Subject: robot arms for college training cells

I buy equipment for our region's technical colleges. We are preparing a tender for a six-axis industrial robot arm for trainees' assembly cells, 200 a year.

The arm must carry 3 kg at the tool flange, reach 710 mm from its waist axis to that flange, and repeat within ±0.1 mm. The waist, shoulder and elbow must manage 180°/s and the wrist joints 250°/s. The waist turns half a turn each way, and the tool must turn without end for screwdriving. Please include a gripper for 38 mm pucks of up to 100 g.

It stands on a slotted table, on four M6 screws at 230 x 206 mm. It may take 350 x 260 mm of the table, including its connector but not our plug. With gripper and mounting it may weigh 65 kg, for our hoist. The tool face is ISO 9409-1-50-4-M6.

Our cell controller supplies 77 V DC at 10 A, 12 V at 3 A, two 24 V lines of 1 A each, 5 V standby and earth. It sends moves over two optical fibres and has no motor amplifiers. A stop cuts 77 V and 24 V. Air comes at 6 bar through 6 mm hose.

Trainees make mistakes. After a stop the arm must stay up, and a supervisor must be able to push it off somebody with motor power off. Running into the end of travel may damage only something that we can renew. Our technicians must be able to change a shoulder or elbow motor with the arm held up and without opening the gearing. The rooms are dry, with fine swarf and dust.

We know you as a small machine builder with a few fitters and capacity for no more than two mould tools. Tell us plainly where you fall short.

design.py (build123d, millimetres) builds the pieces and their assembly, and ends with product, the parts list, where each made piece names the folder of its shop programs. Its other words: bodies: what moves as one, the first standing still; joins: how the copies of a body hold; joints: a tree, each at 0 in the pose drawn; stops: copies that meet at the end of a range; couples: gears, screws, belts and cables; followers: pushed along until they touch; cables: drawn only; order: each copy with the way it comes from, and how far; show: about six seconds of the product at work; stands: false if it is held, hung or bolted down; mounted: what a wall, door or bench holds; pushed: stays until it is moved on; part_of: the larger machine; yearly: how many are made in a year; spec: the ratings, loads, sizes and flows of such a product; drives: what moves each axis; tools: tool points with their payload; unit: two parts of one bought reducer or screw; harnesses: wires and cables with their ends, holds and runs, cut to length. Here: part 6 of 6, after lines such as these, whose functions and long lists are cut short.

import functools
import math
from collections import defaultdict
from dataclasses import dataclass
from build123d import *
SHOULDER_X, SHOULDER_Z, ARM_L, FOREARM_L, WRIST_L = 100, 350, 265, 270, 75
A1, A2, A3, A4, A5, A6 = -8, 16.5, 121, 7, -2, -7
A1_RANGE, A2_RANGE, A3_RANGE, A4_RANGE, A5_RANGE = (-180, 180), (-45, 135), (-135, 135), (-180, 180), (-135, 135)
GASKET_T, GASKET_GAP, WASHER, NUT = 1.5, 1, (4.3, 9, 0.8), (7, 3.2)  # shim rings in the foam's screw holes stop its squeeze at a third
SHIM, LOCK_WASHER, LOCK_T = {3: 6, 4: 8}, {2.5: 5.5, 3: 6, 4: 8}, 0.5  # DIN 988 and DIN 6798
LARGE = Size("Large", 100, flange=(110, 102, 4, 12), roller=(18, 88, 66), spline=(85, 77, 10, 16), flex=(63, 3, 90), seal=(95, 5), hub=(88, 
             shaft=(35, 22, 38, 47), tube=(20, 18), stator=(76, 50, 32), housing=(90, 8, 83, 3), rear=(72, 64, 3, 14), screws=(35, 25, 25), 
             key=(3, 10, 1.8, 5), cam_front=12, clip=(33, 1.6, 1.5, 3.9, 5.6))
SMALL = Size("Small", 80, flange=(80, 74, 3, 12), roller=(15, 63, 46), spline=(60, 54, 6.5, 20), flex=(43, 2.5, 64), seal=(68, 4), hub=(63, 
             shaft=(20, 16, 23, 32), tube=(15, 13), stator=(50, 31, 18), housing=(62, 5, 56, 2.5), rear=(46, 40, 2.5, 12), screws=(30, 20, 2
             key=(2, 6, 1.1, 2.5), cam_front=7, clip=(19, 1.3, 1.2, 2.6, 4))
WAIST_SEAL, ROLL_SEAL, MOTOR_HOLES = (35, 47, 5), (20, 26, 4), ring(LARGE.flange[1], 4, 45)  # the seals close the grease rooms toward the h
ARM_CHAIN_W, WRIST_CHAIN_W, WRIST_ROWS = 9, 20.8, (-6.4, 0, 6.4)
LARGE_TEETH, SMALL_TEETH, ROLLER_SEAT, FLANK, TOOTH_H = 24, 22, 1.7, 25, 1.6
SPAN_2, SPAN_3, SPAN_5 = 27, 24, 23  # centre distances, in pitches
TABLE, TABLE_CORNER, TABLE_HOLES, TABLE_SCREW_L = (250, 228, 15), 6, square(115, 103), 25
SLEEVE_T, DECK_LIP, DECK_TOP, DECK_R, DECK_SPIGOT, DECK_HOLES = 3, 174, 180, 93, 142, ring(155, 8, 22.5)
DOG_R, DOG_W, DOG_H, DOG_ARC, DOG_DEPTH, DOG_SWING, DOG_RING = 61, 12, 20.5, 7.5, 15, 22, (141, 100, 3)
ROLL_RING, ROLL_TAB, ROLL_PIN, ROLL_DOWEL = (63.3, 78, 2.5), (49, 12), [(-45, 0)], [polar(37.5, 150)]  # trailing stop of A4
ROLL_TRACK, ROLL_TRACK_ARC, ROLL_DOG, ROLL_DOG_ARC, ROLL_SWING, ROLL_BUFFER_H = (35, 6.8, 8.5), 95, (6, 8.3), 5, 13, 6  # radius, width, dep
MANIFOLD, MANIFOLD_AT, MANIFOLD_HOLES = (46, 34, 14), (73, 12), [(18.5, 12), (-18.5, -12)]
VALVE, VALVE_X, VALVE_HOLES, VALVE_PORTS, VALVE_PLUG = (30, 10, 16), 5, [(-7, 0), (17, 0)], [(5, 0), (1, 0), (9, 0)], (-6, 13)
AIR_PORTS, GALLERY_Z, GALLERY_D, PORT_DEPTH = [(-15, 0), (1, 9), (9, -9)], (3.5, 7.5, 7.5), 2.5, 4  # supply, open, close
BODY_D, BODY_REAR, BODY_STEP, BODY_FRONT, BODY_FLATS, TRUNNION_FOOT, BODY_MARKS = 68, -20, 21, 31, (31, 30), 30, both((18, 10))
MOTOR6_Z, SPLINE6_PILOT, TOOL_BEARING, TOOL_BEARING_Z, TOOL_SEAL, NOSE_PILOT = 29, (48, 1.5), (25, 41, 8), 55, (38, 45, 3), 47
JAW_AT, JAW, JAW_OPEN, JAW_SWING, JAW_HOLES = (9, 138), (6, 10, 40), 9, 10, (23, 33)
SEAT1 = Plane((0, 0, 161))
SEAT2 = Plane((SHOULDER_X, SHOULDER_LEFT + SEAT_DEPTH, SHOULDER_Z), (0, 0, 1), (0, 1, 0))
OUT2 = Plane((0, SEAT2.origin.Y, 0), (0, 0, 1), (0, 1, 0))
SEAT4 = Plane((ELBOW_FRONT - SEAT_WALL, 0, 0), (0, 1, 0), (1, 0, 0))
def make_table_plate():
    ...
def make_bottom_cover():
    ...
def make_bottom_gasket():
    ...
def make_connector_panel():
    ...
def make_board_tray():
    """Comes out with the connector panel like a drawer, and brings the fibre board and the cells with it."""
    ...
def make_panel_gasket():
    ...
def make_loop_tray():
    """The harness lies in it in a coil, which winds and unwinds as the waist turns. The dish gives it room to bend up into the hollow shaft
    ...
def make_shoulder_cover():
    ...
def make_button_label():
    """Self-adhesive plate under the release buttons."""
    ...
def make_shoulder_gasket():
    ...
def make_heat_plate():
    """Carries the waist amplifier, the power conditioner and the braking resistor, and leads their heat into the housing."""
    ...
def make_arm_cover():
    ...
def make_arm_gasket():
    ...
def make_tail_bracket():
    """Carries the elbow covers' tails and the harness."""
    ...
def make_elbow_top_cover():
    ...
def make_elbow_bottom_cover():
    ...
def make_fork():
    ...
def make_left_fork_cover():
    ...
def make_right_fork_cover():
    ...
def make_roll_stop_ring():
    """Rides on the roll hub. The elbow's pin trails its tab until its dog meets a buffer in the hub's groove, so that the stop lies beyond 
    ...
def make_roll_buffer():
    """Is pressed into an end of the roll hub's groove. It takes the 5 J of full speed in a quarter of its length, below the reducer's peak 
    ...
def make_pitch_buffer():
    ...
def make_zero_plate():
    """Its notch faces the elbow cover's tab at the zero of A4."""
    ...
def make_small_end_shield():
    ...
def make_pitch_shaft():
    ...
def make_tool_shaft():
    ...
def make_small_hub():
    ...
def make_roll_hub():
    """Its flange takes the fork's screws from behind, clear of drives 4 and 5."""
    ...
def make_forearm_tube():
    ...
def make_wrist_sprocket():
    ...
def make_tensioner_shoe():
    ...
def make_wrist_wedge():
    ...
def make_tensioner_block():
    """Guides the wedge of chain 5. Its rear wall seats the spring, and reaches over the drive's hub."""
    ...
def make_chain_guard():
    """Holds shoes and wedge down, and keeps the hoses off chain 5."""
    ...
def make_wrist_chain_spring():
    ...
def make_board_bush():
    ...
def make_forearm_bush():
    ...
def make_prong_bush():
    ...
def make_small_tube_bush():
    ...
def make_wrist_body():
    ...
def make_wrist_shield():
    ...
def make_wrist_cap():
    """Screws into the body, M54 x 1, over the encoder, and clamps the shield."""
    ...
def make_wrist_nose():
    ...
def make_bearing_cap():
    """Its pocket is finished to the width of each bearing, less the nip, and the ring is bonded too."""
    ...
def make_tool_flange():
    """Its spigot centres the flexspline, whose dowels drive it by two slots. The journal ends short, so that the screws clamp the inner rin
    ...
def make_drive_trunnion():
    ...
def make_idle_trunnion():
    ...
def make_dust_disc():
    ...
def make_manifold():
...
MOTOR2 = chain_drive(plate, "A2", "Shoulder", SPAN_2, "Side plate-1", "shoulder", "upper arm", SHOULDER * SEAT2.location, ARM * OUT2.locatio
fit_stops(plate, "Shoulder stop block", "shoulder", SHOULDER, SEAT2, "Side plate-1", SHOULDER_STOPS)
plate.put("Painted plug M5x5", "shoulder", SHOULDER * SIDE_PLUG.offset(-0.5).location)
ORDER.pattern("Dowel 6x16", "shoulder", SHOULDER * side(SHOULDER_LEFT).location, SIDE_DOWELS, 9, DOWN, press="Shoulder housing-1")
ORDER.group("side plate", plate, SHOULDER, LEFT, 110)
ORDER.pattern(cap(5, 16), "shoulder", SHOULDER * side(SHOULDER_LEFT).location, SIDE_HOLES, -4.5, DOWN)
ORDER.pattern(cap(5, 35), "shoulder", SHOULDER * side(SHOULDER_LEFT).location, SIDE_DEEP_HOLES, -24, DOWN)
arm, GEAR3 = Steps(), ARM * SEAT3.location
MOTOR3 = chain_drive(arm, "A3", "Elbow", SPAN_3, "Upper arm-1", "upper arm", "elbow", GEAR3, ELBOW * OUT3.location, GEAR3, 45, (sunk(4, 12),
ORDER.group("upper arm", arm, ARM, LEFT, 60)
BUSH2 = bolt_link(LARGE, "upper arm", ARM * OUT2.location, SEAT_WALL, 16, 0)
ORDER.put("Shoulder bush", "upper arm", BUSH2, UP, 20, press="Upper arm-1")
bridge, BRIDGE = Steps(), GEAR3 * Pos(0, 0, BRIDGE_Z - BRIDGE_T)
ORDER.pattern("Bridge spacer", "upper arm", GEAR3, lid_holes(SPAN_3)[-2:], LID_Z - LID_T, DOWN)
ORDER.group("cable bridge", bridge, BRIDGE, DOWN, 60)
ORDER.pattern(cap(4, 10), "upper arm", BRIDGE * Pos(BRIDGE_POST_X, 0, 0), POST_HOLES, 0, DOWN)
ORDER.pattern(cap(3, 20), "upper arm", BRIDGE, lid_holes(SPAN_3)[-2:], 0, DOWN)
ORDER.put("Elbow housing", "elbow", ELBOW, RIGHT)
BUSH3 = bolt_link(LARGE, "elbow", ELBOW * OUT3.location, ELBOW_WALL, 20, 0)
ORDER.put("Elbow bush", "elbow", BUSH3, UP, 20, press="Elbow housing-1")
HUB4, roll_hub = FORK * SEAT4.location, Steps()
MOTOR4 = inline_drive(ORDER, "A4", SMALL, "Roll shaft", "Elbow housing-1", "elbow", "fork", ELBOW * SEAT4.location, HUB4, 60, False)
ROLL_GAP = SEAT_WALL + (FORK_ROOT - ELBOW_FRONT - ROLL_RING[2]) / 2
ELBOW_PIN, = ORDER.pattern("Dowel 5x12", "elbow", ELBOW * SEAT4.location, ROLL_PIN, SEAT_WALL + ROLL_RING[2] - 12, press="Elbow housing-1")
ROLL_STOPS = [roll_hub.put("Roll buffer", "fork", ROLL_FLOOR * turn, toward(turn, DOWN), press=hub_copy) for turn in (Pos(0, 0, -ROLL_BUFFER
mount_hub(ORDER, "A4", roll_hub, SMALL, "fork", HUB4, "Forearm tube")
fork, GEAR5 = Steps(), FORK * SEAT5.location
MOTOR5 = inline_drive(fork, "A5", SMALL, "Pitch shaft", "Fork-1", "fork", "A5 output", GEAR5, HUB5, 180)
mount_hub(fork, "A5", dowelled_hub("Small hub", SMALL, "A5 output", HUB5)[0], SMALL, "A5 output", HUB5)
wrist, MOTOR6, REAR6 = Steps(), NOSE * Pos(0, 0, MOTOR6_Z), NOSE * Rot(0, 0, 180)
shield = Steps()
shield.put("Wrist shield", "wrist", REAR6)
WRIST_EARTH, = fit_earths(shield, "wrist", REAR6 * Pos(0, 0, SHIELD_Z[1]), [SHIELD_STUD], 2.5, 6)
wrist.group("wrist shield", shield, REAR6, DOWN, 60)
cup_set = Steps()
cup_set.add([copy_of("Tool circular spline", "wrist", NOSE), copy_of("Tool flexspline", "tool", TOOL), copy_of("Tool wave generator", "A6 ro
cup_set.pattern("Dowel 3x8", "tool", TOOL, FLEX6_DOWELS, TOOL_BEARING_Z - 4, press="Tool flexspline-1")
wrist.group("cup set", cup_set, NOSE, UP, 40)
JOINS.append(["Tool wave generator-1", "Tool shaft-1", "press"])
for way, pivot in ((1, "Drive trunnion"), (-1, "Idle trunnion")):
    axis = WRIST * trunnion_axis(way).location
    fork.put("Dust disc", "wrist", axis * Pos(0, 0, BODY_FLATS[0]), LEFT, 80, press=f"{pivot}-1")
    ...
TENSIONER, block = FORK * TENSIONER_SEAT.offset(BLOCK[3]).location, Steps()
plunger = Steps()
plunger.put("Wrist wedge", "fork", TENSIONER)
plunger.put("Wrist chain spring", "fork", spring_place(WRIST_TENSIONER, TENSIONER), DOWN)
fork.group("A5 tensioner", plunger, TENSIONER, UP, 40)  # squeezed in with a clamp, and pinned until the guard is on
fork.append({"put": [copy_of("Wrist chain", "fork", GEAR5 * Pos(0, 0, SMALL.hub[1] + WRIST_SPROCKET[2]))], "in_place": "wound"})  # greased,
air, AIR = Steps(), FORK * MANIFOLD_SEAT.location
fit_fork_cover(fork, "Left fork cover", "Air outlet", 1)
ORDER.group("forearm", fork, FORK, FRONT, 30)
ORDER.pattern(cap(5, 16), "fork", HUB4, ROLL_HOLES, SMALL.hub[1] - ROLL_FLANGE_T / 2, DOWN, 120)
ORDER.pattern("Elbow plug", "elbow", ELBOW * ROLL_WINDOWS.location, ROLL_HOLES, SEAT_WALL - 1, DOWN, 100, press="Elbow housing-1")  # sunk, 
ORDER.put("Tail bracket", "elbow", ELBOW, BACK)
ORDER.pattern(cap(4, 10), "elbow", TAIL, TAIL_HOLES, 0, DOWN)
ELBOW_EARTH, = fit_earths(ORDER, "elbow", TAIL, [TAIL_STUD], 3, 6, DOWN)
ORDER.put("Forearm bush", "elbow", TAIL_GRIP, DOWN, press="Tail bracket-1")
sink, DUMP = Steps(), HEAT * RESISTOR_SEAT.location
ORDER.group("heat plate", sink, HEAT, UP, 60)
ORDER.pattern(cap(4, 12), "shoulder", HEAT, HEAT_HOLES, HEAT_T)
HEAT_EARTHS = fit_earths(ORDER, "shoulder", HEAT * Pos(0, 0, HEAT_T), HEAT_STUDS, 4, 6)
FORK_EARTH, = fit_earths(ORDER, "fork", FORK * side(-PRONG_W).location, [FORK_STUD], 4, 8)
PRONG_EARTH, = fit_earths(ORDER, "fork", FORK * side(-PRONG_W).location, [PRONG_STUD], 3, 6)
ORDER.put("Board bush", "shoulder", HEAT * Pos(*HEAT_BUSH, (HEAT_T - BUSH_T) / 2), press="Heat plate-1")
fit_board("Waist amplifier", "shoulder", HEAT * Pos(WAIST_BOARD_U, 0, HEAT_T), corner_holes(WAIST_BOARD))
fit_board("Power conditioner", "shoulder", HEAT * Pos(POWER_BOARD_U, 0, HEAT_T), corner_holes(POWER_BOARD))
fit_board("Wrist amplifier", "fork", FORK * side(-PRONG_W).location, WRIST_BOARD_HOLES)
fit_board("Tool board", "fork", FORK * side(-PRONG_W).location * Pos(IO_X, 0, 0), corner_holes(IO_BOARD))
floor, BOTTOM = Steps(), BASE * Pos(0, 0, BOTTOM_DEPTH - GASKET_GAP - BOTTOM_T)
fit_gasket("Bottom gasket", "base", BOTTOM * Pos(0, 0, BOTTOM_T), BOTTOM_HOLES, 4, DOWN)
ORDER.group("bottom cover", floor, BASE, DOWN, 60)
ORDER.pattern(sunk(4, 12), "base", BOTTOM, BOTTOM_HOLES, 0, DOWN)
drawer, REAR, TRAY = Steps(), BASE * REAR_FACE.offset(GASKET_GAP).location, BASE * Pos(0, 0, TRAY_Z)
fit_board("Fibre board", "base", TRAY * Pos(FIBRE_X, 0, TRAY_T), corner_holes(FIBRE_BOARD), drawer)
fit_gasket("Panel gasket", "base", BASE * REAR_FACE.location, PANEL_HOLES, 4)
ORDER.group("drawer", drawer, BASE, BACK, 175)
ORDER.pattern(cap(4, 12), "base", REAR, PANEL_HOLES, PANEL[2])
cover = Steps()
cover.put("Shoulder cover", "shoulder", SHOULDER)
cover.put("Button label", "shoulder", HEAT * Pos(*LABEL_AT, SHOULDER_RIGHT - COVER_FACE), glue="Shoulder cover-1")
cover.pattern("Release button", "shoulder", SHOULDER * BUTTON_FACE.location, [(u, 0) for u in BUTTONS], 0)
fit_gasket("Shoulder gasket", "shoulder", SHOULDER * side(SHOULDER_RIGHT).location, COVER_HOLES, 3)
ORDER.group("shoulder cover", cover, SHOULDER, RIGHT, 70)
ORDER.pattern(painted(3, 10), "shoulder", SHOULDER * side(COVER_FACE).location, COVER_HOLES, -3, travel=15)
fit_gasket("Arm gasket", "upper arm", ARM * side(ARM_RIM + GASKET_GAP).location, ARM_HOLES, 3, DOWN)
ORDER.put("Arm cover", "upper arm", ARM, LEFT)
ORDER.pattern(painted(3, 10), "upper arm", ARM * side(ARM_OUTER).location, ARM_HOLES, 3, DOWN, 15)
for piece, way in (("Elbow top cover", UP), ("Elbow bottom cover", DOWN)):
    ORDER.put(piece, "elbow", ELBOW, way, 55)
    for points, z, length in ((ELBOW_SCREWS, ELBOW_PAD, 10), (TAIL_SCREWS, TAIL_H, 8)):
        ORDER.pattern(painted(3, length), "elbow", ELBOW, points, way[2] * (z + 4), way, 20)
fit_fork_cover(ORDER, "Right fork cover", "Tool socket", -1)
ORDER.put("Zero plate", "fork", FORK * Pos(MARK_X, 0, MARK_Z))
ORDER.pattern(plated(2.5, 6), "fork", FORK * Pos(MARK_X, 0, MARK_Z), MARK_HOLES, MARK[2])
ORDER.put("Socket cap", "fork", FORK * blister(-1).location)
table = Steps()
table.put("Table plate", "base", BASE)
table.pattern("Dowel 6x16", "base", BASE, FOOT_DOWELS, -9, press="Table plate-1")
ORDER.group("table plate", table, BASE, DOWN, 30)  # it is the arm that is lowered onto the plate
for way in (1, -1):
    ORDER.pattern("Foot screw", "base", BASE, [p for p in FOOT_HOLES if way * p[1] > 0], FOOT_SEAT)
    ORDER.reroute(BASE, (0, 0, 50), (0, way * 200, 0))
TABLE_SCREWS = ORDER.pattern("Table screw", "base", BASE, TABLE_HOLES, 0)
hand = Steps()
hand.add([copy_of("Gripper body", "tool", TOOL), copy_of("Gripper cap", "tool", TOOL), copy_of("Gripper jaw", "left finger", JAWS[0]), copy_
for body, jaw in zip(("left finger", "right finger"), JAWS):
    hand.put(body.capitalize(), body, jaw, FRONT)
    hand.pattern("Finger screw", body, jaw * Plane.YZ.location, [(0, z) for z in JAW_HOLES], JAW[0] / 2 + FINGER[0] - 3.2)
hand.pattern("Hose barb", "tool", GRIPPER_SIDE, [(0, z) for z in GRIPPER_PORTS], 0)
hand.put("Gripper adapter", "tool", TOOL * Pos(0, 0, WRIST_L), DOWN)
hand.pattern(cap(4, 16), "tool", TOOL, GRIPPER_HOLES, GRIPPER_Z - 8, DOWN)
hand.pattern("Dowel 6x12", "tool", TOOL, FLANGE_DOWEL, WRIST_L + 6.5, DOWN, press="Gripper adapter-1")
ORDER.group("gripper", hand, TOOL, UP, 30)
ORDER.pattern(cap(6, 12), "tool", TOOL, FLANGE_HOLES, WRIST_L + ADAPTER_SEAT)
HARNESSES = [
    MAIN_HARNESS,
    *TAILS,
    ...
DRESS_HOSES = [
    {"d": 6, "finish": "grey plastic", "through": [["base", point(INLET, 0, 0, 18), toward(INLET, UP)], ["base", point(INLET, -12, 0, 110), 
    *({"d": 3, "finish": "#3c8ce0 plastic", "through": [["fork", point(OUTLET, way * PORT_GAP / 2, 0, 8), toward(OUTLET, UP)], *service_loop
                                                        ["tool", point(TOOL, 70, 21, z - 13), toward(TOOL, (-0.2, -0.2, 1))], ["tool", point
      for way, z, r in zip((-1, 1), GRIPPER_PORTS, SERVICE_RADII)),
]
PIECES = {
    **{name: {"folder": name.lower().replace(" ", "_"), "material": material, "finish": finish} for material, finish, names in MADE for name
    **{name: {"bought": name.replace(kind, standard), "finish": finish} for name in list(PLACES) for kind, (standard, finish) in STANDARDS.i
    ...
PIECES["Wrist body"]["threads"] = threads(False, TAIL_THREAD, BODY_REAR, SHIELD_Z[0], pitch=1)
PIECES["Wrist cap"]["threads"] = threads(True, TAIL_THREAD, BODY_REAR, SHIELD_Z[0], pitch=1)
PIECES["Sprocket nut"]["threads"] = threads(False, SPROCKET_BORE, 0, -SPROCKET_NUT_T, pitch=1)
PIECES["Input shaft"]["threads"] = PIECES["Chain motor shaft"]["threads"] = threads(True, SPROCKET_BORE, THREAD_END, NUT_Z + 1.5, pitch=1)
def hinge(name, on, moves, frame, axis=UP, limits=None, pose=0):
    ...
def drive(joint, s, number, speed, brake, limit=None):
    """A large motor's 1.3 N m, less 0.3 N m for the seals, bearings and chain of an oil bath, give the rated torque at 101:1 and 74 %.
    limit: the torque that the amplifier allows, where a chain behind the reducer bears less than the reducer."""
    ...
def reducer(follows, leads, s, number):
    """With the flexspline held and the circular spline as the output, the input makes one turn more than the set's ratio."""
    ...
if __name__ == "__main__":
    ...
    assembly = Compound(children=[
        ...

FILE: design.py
        *copies("Small end shield", make_small_end_shield()),  # Small end shield
        *copies("Small encoder", make_encoder(SMALL)),  # Small encoder
        *copies("Small encoder disc", make_encoder_disc(SMALL)),  # Small encoder disc
        *copies("Small roller bearing outer ring", make_roller_outer(SMALL)),  # Small roller bearing outer ring
        *copies("Small roller bearing inner ring", make_roller_inner(SMALL)),  # Small roller bearing inner ring
        *copies("Small flexspline", make_flexspline(SMALL)),  # Small flexspline
        *copies("Small circular spline", make_circular_spline(SMALL)),  # Small circular spline
        *copies("Small wave generator", make_wave_generator(SMALL, -SMALL.back - 1)),  # Small wave generator
        *copies("Small key", make_key(SMALL)),  # Small key
        *copies("Small circlip", make_circlip(SMALL)),  # Small circlip
        *copies("Small lip seal", make_lip_seal(SMALL.spline[0], *SMALL.seal)),  # Small lip seal
        *copies("Small hub", make_small_hub()),  # Small hub
        *copies("Roll hub", make_roll_hub()),  # Roll hub
        *copies("Roll shaft seal", make_lip_seal(*ROLL_SEAL)),  # Roll shaft seal
        *copies("Roll stop ring", make_roll_stop_ring()),  # Roll stop ring
        *copies("Roll buffer", make_roll_buffer()),  # Roll buffer
        *copies("Forearm tube", make_forearm_tube()),  # Forearm tube
        *copies("Small tube bush", make_small_tube_bush()),  # Small tube bush
        *copies("Tail bracket", make_tail_bracket()),  # Tail bracket
        *copies("Forearm bush", make_forearm_bush()),  # Forearm bush
        *copies("Fork", make_fork()),  # Fork
        *copies("Pitch shaft", make_pitch_shaft()),  # Pitch shaft
        *copies("Small brake", make_brake(SMALL)),  # Small brake
        *copies("Small brake disc", make_brake_disc(SMALL)),  # Small brake disc
        *copies("Wrist body", make_wrist_body()),  # Wrist body
        *copies("Tool shaft", make_tool_shaft()),  # Tool shaft
        *copies("Wrist shield", make_wrist_shield()),  # Wrist shield
        *copies("Wrist cap", make_wrist_cap()),  # Wrist cap
        *copies("Tool circular spline", make_tool_circular_spline()),  # Tool circular spline
        *copies("Tool flexspline", make_tool_flexspline()),  # Tool flexspline
        *copies("Tool wave generator", make_wave_generator(SMALL, MOTOR6_Z - BODY_FRONT)),  # Tool wave generator
        *copies("Wrist nose", make_wrist_nose()),  # Wrist nose
        *copies("Tool bearing outer ring", make_outer_ring(*TOOL_BEARING)),  # Tool bearing outer ring
        *copies("Tool bearing inner ring", make_inner_ring(*TOOL_BEARING)),  # Tool bearing inner ring
        *copies("Bearing cap", make_bearing_cap()),  # Bearing cap
        *copies("Tool lip seal", make_lip_seal(*TOOL_SEAL)),  # Tool lip seal
        *copies("Tool flange", make_tool_flange()),  # Tool flange
        *copies("Dust disc", make_dust_disc()),  # Dust disc
        *copies("Drive trunnion", make_drive_trunnion()),  # Drive trunnion
        *copies("Idle trunnion", make_idle_trunnion()),  # Idle trunnion
        *copies("Prong bush", make_prong_bush()),  # Prong bush
        *copies("Wrist sprocket", make_wrist_sprocket()),  # Wrist sprocket
        *copies("Tensioner block", make_tensioner_block()),  # Tensioner block
        *copies("Tensioner shoe", make_tensioner_shoe()),  # Tensioner shoe
        *copies("Pitch buffer", make_pitch_buffer()),  # Pitch buffer
        *copies("Wrist chain spring", make_wrist_chain_spring()),  # Wrist chain spring
        *copies("Wrist wedge", make_wrist_wedge()),  # Wrist wedge
        *copies("Chain guard", make_chain_guard()),  # Chain guard
        *copies("Wrist chain", make_chain(SMALL_TEETH, SPAN_5, WRIST_CHAIN_W, WRIST_ROWS)),  # Wrist chain
        *copies("Manifold", make_manifold()),  # Manifold
        *copies("Hose barb", make_hose_barb()),  # Hose barb
        *copies("Valve", make_valve()),  # Valve
        *copies("Left fork cover", make_left_fork_cover()),  # Left fork cover
        *copies("Air outlet", make_air_outlet()),  # Air outlet
        *copies("Lock nut", make_lock_nut()),  # Lock nut
        *copies("Heat plate", make_heat_plate()),  # Heat plate
        *copies("Braking resistor", make_braking_resistor()),  # Braking resistor
        *copies("Board bush", make_board_bush()),  # Board bush
        *copies("Board spacer", make_board_spacer()),  # Board spacer
        *copies("Waist amplifier", make_waist_amplifier()),  # Waist amplifier
        *copies("Power conditioner", make_power_conditioner()),  # Power conditioner
        *copies("Wrist amplifier", make_wrist_amplifier()),  # Wrist amplifier
        *copies("Tool board", make_tool_board()),  # Tool board
        *copies("Bottom cover", make_bottom_cover()),  # Bottom cover
        *copies("Tray post", make_tray_post()),  # Tray post
        *copies("Loop tray", make_loop_tray()),  # Loop tray
        *copies("Bottom gasket", make_bottom_gasket()),  # Bottom gasket
        *copies("Shim ring M4", sleeve(4.1, SHIM[4], 0, GASKET_GAP)),  # Shim ring M4
        *copies("Board tray", make_board_tray()),  # Board tray
        *copies("Connector panel", make_connector_panel()),  # Connector panel
        *copies("Umbilical socket", make_umbilical_socket()),  # Umbilical socket
        *copies("Fibre board", make_fibre_board()),  # Fibre board
        *copies("Cell holder", make_cell_holder()),  # Cell holder
        *copies("Cell", make_cell()),  # Cell
        *copies("Panel gasket", make_panel_gasket()),  # Panel gasket
        *copies("Shoulder cover", make_shoulder_cover()),  # Shoulder cover
        *copies("Button label", make_button_label()),  # Button label
        *copies("Release button", make_release_button()),  # Release button
        *copies("Shoulder gasket", make_shoulder_gasket()),  # Shoulder gasket
        *copies("Shim ring M3", sleeve(3.1, SHIM[3], 0, GASKET_GAP)),  # Shim ring M3
        *copies("Arm gasket", make_arm_gasket()),  # Arm gasket
        *copies("Arm cover", make_arm_cover()),  # Arm cover
        *copies("Elbow top cover", make_elbow_top_cover()),  # Elbow top cover
        *copies("Elbow bottom cover", make_elbow_bottom_cover()),  # Elbow bottom cover
        *copies("Right fork cover", make_right_fork_cover()),  # Right fork cover
        *copies("Tool socket", make_tool_socket()),  # Tool socket
        *copies("Zero plate", make_zero_plate()),  # Zero plate
        *copies("Socket cap", make_socket_cap()),  # Socket cap
        *copies("Table plate", make_table_plate()),  # Table plate
        *copies("Gripper body", make_gripper_body()),  # Gripper body
        *copies("Gripper cap", make_gripper_cap()),  # Gripper cap
        *copies("Gripper jaw", make_gripper_jaw()),  # Gripper jaw
        *copies("Left finger", make_left_finger()),  # Left finger
        *copies("Right finger", make_right_finger()),  # Right finger
        *copies("Gripper adapter", make_gripper_adapter()),  # Gripper adapter
        *copies("Cap screw M2x20", make_cap_screw(2, 20)),  # Cap screw M2x20
        *copies("Cap screw M2.5x12", make_cap_screw(2.5, 12)),  # Cap screw M2.5x12
        *copies("Cap screw M2.5x25", make_cap_screw(2.5, 25)),  # Cap screw M2.5x25
        *copies("Cap screw M3x6", make_cap_screw(3, 6)),  # Cap screw M3x6
        *copies("Cap screw M3x8", make_cap_screw(3, 8)),  # Cap screw M3x8
        *copies("Cap screw M3x12", make_cap_screw(3, 12)),  # Cap screw M3x12
        *copies("Cap screw M3x20", make_cap_screw(3, 20)),  # Cap screw M3x20
        *copies("Cap screw M3x25", make_cap_screw(3, 25)),  # Cap screw M3x25
        *copies("Cap screw M3x30", make_cap_screw(3, 30)),  # Cap screw M3x30
        *copies("Cap screw M3x40", make_cap_screw(3, 40)),  # Cap screw M3x40
        *copies("Cap screw M4x10", make_cap_screw(4, 10)),  # Cap screw M4x10
        *copies("Cap screw M4x12", make_cap_screw(4, 12)),  # Cap screw M4x12
        *copies("Cap screw M4x14", make_cap_screw(4, 14)),  # Cap screw M4x14
        *copies("Cap screw M4x16", make_cap_screw(4, 16)),  # Cap screw M4x16
        *copies("Cap screw M4x20", make_cap_screw(4, 20)),  # Cap screw M4x20
        *copies("Cap screw M4x25", make_cap_screw(4, 25)),  # Cap screw M4x25
        *copies("Cap screw M4x35", make_cap_screw(4, 35)),  # Cap screw M4x35
        *copies("Cap screw M4x40", make_cap_screw(4, 40)),  # Cap screw M4x40
        *copies("Cap screw M5x16", make_cap_screw(5, 16)),  # Cap screw M5x16
        *copies("Cap screw M5x35", make_cap_screw(5, 35)),  # Cap screw M5x35
        *copies("Cap screw M6x12", make_cap_screw(6, 12)),  # Cap screw M6x12
        *copies("Cap screw M6x16", make_cap_screw(6, 16)),  # Cap screw M6x16
        *copies("Cap screw M6x20", make_cap_screw(6, 20)),  # Cap screw M6x20
        *copies("Cap screw M6x40", make_cap_screw(6, 40)),  # Cap screw M6x40
        *copies("Painted screw M2.5x4", make_cap_screw(2.5, 4)),  # Painted screw M2.5x4
        *copies("Painted screw M3x8", make_cap_screw(3, 8)),  # Painted screw M3x8
        *copies("Painted screw M3x10", make_cap_screw(3, 10)),  # Painted screw M3x10
        *copies("Painted screw M3x40", make_cap_screw(3, 40)),  # Painted screw M3x40
        *copies("Painted screw M4x12", make_cap_screw(4, 12)),  # Painted screw M4x12
        *copies("Plated screw M2x4", make_cap_screw(2, 4)),  # Plated screw M2x4
        *copies("Plated screw M2.5x6", make_cap_screw(2.5, 6)),  # Plated screw M2.5x6
        *copies("Plated screw M3x6", make_cap_screw(3, 6)),  # Plated screw M3x6
        *copies("Plated screw M4x6", make_cap_screw(4, 6)),  # Plated screw M4x6
        *copies("Plated screw M4x8", make_cap_screw(4, 8)),  # Plated screw M4x8
        *copies("Plated screw M4x10", make_cap_screw(4, 10)),  # Plated screw M4x10
        *copies("Countersunk screw M3x8", make_sunk_screw(3, 8)),  # Countersunk screw M3x8
        *copies("Countersunk screw M3x12", make_sunk_screw(3, 12)),  # Countersunk screw M3x12
        *copies("Countersunk screw M4x12", make_sunk_screw(4, 12)),  # Countersunk screw M4x12
        *copies("Dowel 3x8", make_dowel(3, 8)),  # Dowel 3x8
        *copies("Dowel 4x14", make_dowel(4, 14)),  # Dowel 4x14
        *copies("Dowel 5x10", make_dowel(5, 10)),  # Dowel 5x10
        *copies("Dowel 5x12", make_dowel(5, 12)),  # Dowel 5x12
        *copies("Dowel 5x32", make_dowel(5, 32)),  # Dowel 5x32
        *copies("Dowel 6x12", make_dowel(6, 12)),  # Dowel 6x12
        *copies("Dowel 6x16", make_dowel(6, 16)),  # Dowel 6x16
        *copies("Dowel 8x20", make_dowel(8, 20)),  # Dowel 8x20
        *copies("Dowel 12x24", make_dowel(12, 24)),  # Dowel 12x24
        *copies("Set screw M3x3", make_set_screw(3, 3)),  # Set screw M3x3
        *copies("Set screw M3x12", make_set_screw(3, 12)),  # Set screw M3x12
        *copies("Painted plug M5x5", make_set_screw(5, 5)),  # Painted plug M5x5
        *copies("Painted plug M10x12", make_set_screw(10, 12)),  # Painted plug M10x12
        *copies("Earth screw", make_sunk_screw(6, 16)),  # Earth screw
        *copies("Finger screw", make_cap_screw(3, 10)),  # Finger screw
        *copies("Foot screw", make_cap_screw(10, 35)),  # Foot screw
        *copies("Panel screw", make_sunk_screw(3, 8)),  # Panel screw
        *copies("Lock washer M2.5", make_lock_washer(2.5)),  # Lock washer M2.5
        *copies("Lock washer M3", make_lock_washer(3)),  # Lock washer M3
        *copies("Lock washer M4", make_lock_washer(4)),  # Lock washer M4
        *copies("Table screw", make_cap_screw(6, TABLE_SCREW_L)),  # Table screw
    ])

product = {
    "name": "Six-axis bench robot arm, 3 kg payload",
    "yearly": 200,
    "pieces": PIECES,
    "bodies": BODIES,
    "joins": JOINS,

    "joints": [
        hinge("A1", "base", "shoulder", BASE * SEAT1.location, UP, A1_RANGE, A1),
        hinge("A2", "shoulder", "upper arm", ARM * OUT2.location, UP, A2_RANGE, A2),
        hinge("A3", "upper arm", "elbow", GEAR3, DOWN, A3_RANGE, A3),
        hinge("A4", "elbow", "fork", ELBOW * SEAT4.location, UP, A4_RANGE, A4),
        hinge("A5", "fork", "wrist", WRIST, LEFT, A5_RANGE, A5),
        hinge("A6", "wrist", "tool", NOSE * Pos(0, 0, TOOL_BEARING_Z)),
        hinge("left finger", "tool", "left finger", JAWS[0], RIGHT, (0, JAW_SWING)),
        hinge("right finger", "tool", "right finger", JAWS[1], RIGHT, (0, JAW_SWING)),
        hinge("A1 rotor", "base", "A1 rotor", MOTOR1),
        hinge("A2 input", "shoulder", "A2 input", SHOULDER * SEAT2.location),
        hinge("A2 rotor", "shoulder", "A2 rotor", MOTOR2),
        hinge("A3 input", "upper arm", "A3 input", GEAR3, DOWN),
        hinge("A3 rotor", "upper arm", "A3 rotor", MOTOR3, DOWN),
        hinge("A4 rotor", "elbow", "A4 rotor", MOTOR4),
        hinge("A5 output", "fork", "A5 output", GEAR5),
        hinge("A5 rotor", "fork", "A5 rotor", MOTOR5),
        hinge("A6 rotor", "wrist", "A6 rotor", MOTOR6),
        hinge("stop dog", "base", "stop dog", BASE * Pos(0, 0, DECK_TOP - DOG_RING[2] / 2), UP, (-DOG_SWING, DOG_SWING)),
        hinge("roll stop", "fork", "roll stop", HUB4 * Pos(0, 0, ROLL_GAP + ROLL_RING[2] / 2), UP, (-ROLL_SWING, ROLL_SWING)),
    ],
    "couples": [
        reducer("A1 rotor", "A1", LARGE, 1),
        reducer("A2 input", "A2", LARGE, 2),
        {"follows": "A2 rotor", "drive": "A2 input", "between": ["Arm sprocket-2", "Arm sprocket-1"], "belt": "Shoulder chain-1"},
        reducer("A3 input", "A3", LARGE, 3),
        {"follows": "A3 rotor", "drive": "A3 input", "between": ["Arm sprocket-4", "Arm sprocket-3"], "belt": "Elbow chain-1"},
        reducer("A4 rotor", "A4", SMALL, 1),
        {"follows": "A5 output", "drive": "A5", "between": ["Wrist sprocket-2", "Wrist sprocket-1"], "belt": "Wrist chain-1"},
        reducer("A5 rotor", "A5 output", SMALL, 2),
        {"follows": "A6 rotor", "drive": "A6", "ratio": -SMALL.ratio, "between": ["Tool wave generator-1", "Tool flexspline-1"], "unit": True},
    ],
    # The ranges are the controller's. The hard stops of A1 to A5 lie 1 to 6 degrees beyond them.
    "followers": [{"joint": "stop dog", "between": ["Stop dog-1", "Dowel 12x24-1"], "pushed": True}, {"joint": "roll stop", "between": ["Roll stop ring-1", ELBOW_PIN], "pushed": True}],
    "stops": [*({"joint": "stop dog", "at": way * DOG_SWING, "between": ["Stop dog-1", f"Waist buffer-{k}"]} for k, way in ((1, 1), (2, -1))),
              *({"joint": "roll stop", "at": way * ROLL_SWING, "between": ["Roll stop ring-1", buffer]} for buffer, way in zip(ROLL_STOPS, (1, -1)))],
    "drives": [
        drive("A1", LARGE, 1, 240, True), drive("A2", LARGE, 2, 210, True), drive("A3", LARGE, 3, 240, True),
        drive("A4", SMALL, 1, 375, False), drive("A5", SMALL, 2, 300, True, 22), drive("A6", SMALL, 3, 375, False),
        # one piston moves both jaws
        *({"joint": f"{hand} finger", "by": ["Gripper body-1", f"Gripper jaw-{k}"], "rated": 0.5, "peak": 0.6, "speed": 200} for k, hand in ((1, "left"), (2, "right"))),
    ],
    "tools": [{"on": "Tool flange-1", "at": point(TOOL, 0, 0, WRIST_L), "payload_kg": 3}],
    "harnesses": HARNESSES,
    "cables": DRESS_HOSES,
    "order": ORDER,
    "show": [
        {"move": {"A1": 20, "A2": 12, "A3": -28, "A4": -7, "A5": 16, "A6": 7}, "seconds": 1},
        {"move": {"A2": 30, "A3": -26, "A5": -4}, "seconds": 0.6},
        {"move": {"left finger": JAW_SWING, "right finger": JAW_SWING}, "seconds": 0.3},
        {"move": {"A1": -30, "A2": -25, "A3": -45, "A4": 83, "A5": -45, "A6": -60}, "seconds": 1.4},
        {"move": {"A1": -85, "A2": 35, "A3": -40, "A4": -7, "A5": 5, "A6": 7}, "seconds": 1.4},
        {"move": {"left finger": 0, "right finger": 0}, "seconds": 0.3},
        {"move": {"A1": 0, "A2": 0, "A3": 0, "A4": 0, "A5": 0, "A6": 0}, "seconds": 1.3},
    ],
    "stands": False,
    "mounted": ["Table plate-1", *TABLE_SCREWS],
    "part_of": "assembly cell with a slotted table",
    "spec": {"grams": 55700, "volts": 77, "watts": 1000, "mates": [["Tool flange-1", "PCD 50"]],  # 53 kg, with 2.3 kg of table plate and 0.4 kg of gripper
             "flows": [{"of": "air", "bar": 6, "in": point(AIR, *barb, MANIFOLD[2] - 3.5), "out": point(AIR, *port, MANIFOLD[2] - 1)} for barb, port in zip(AIR_PORTS, VALVE_PORTS)]},
}
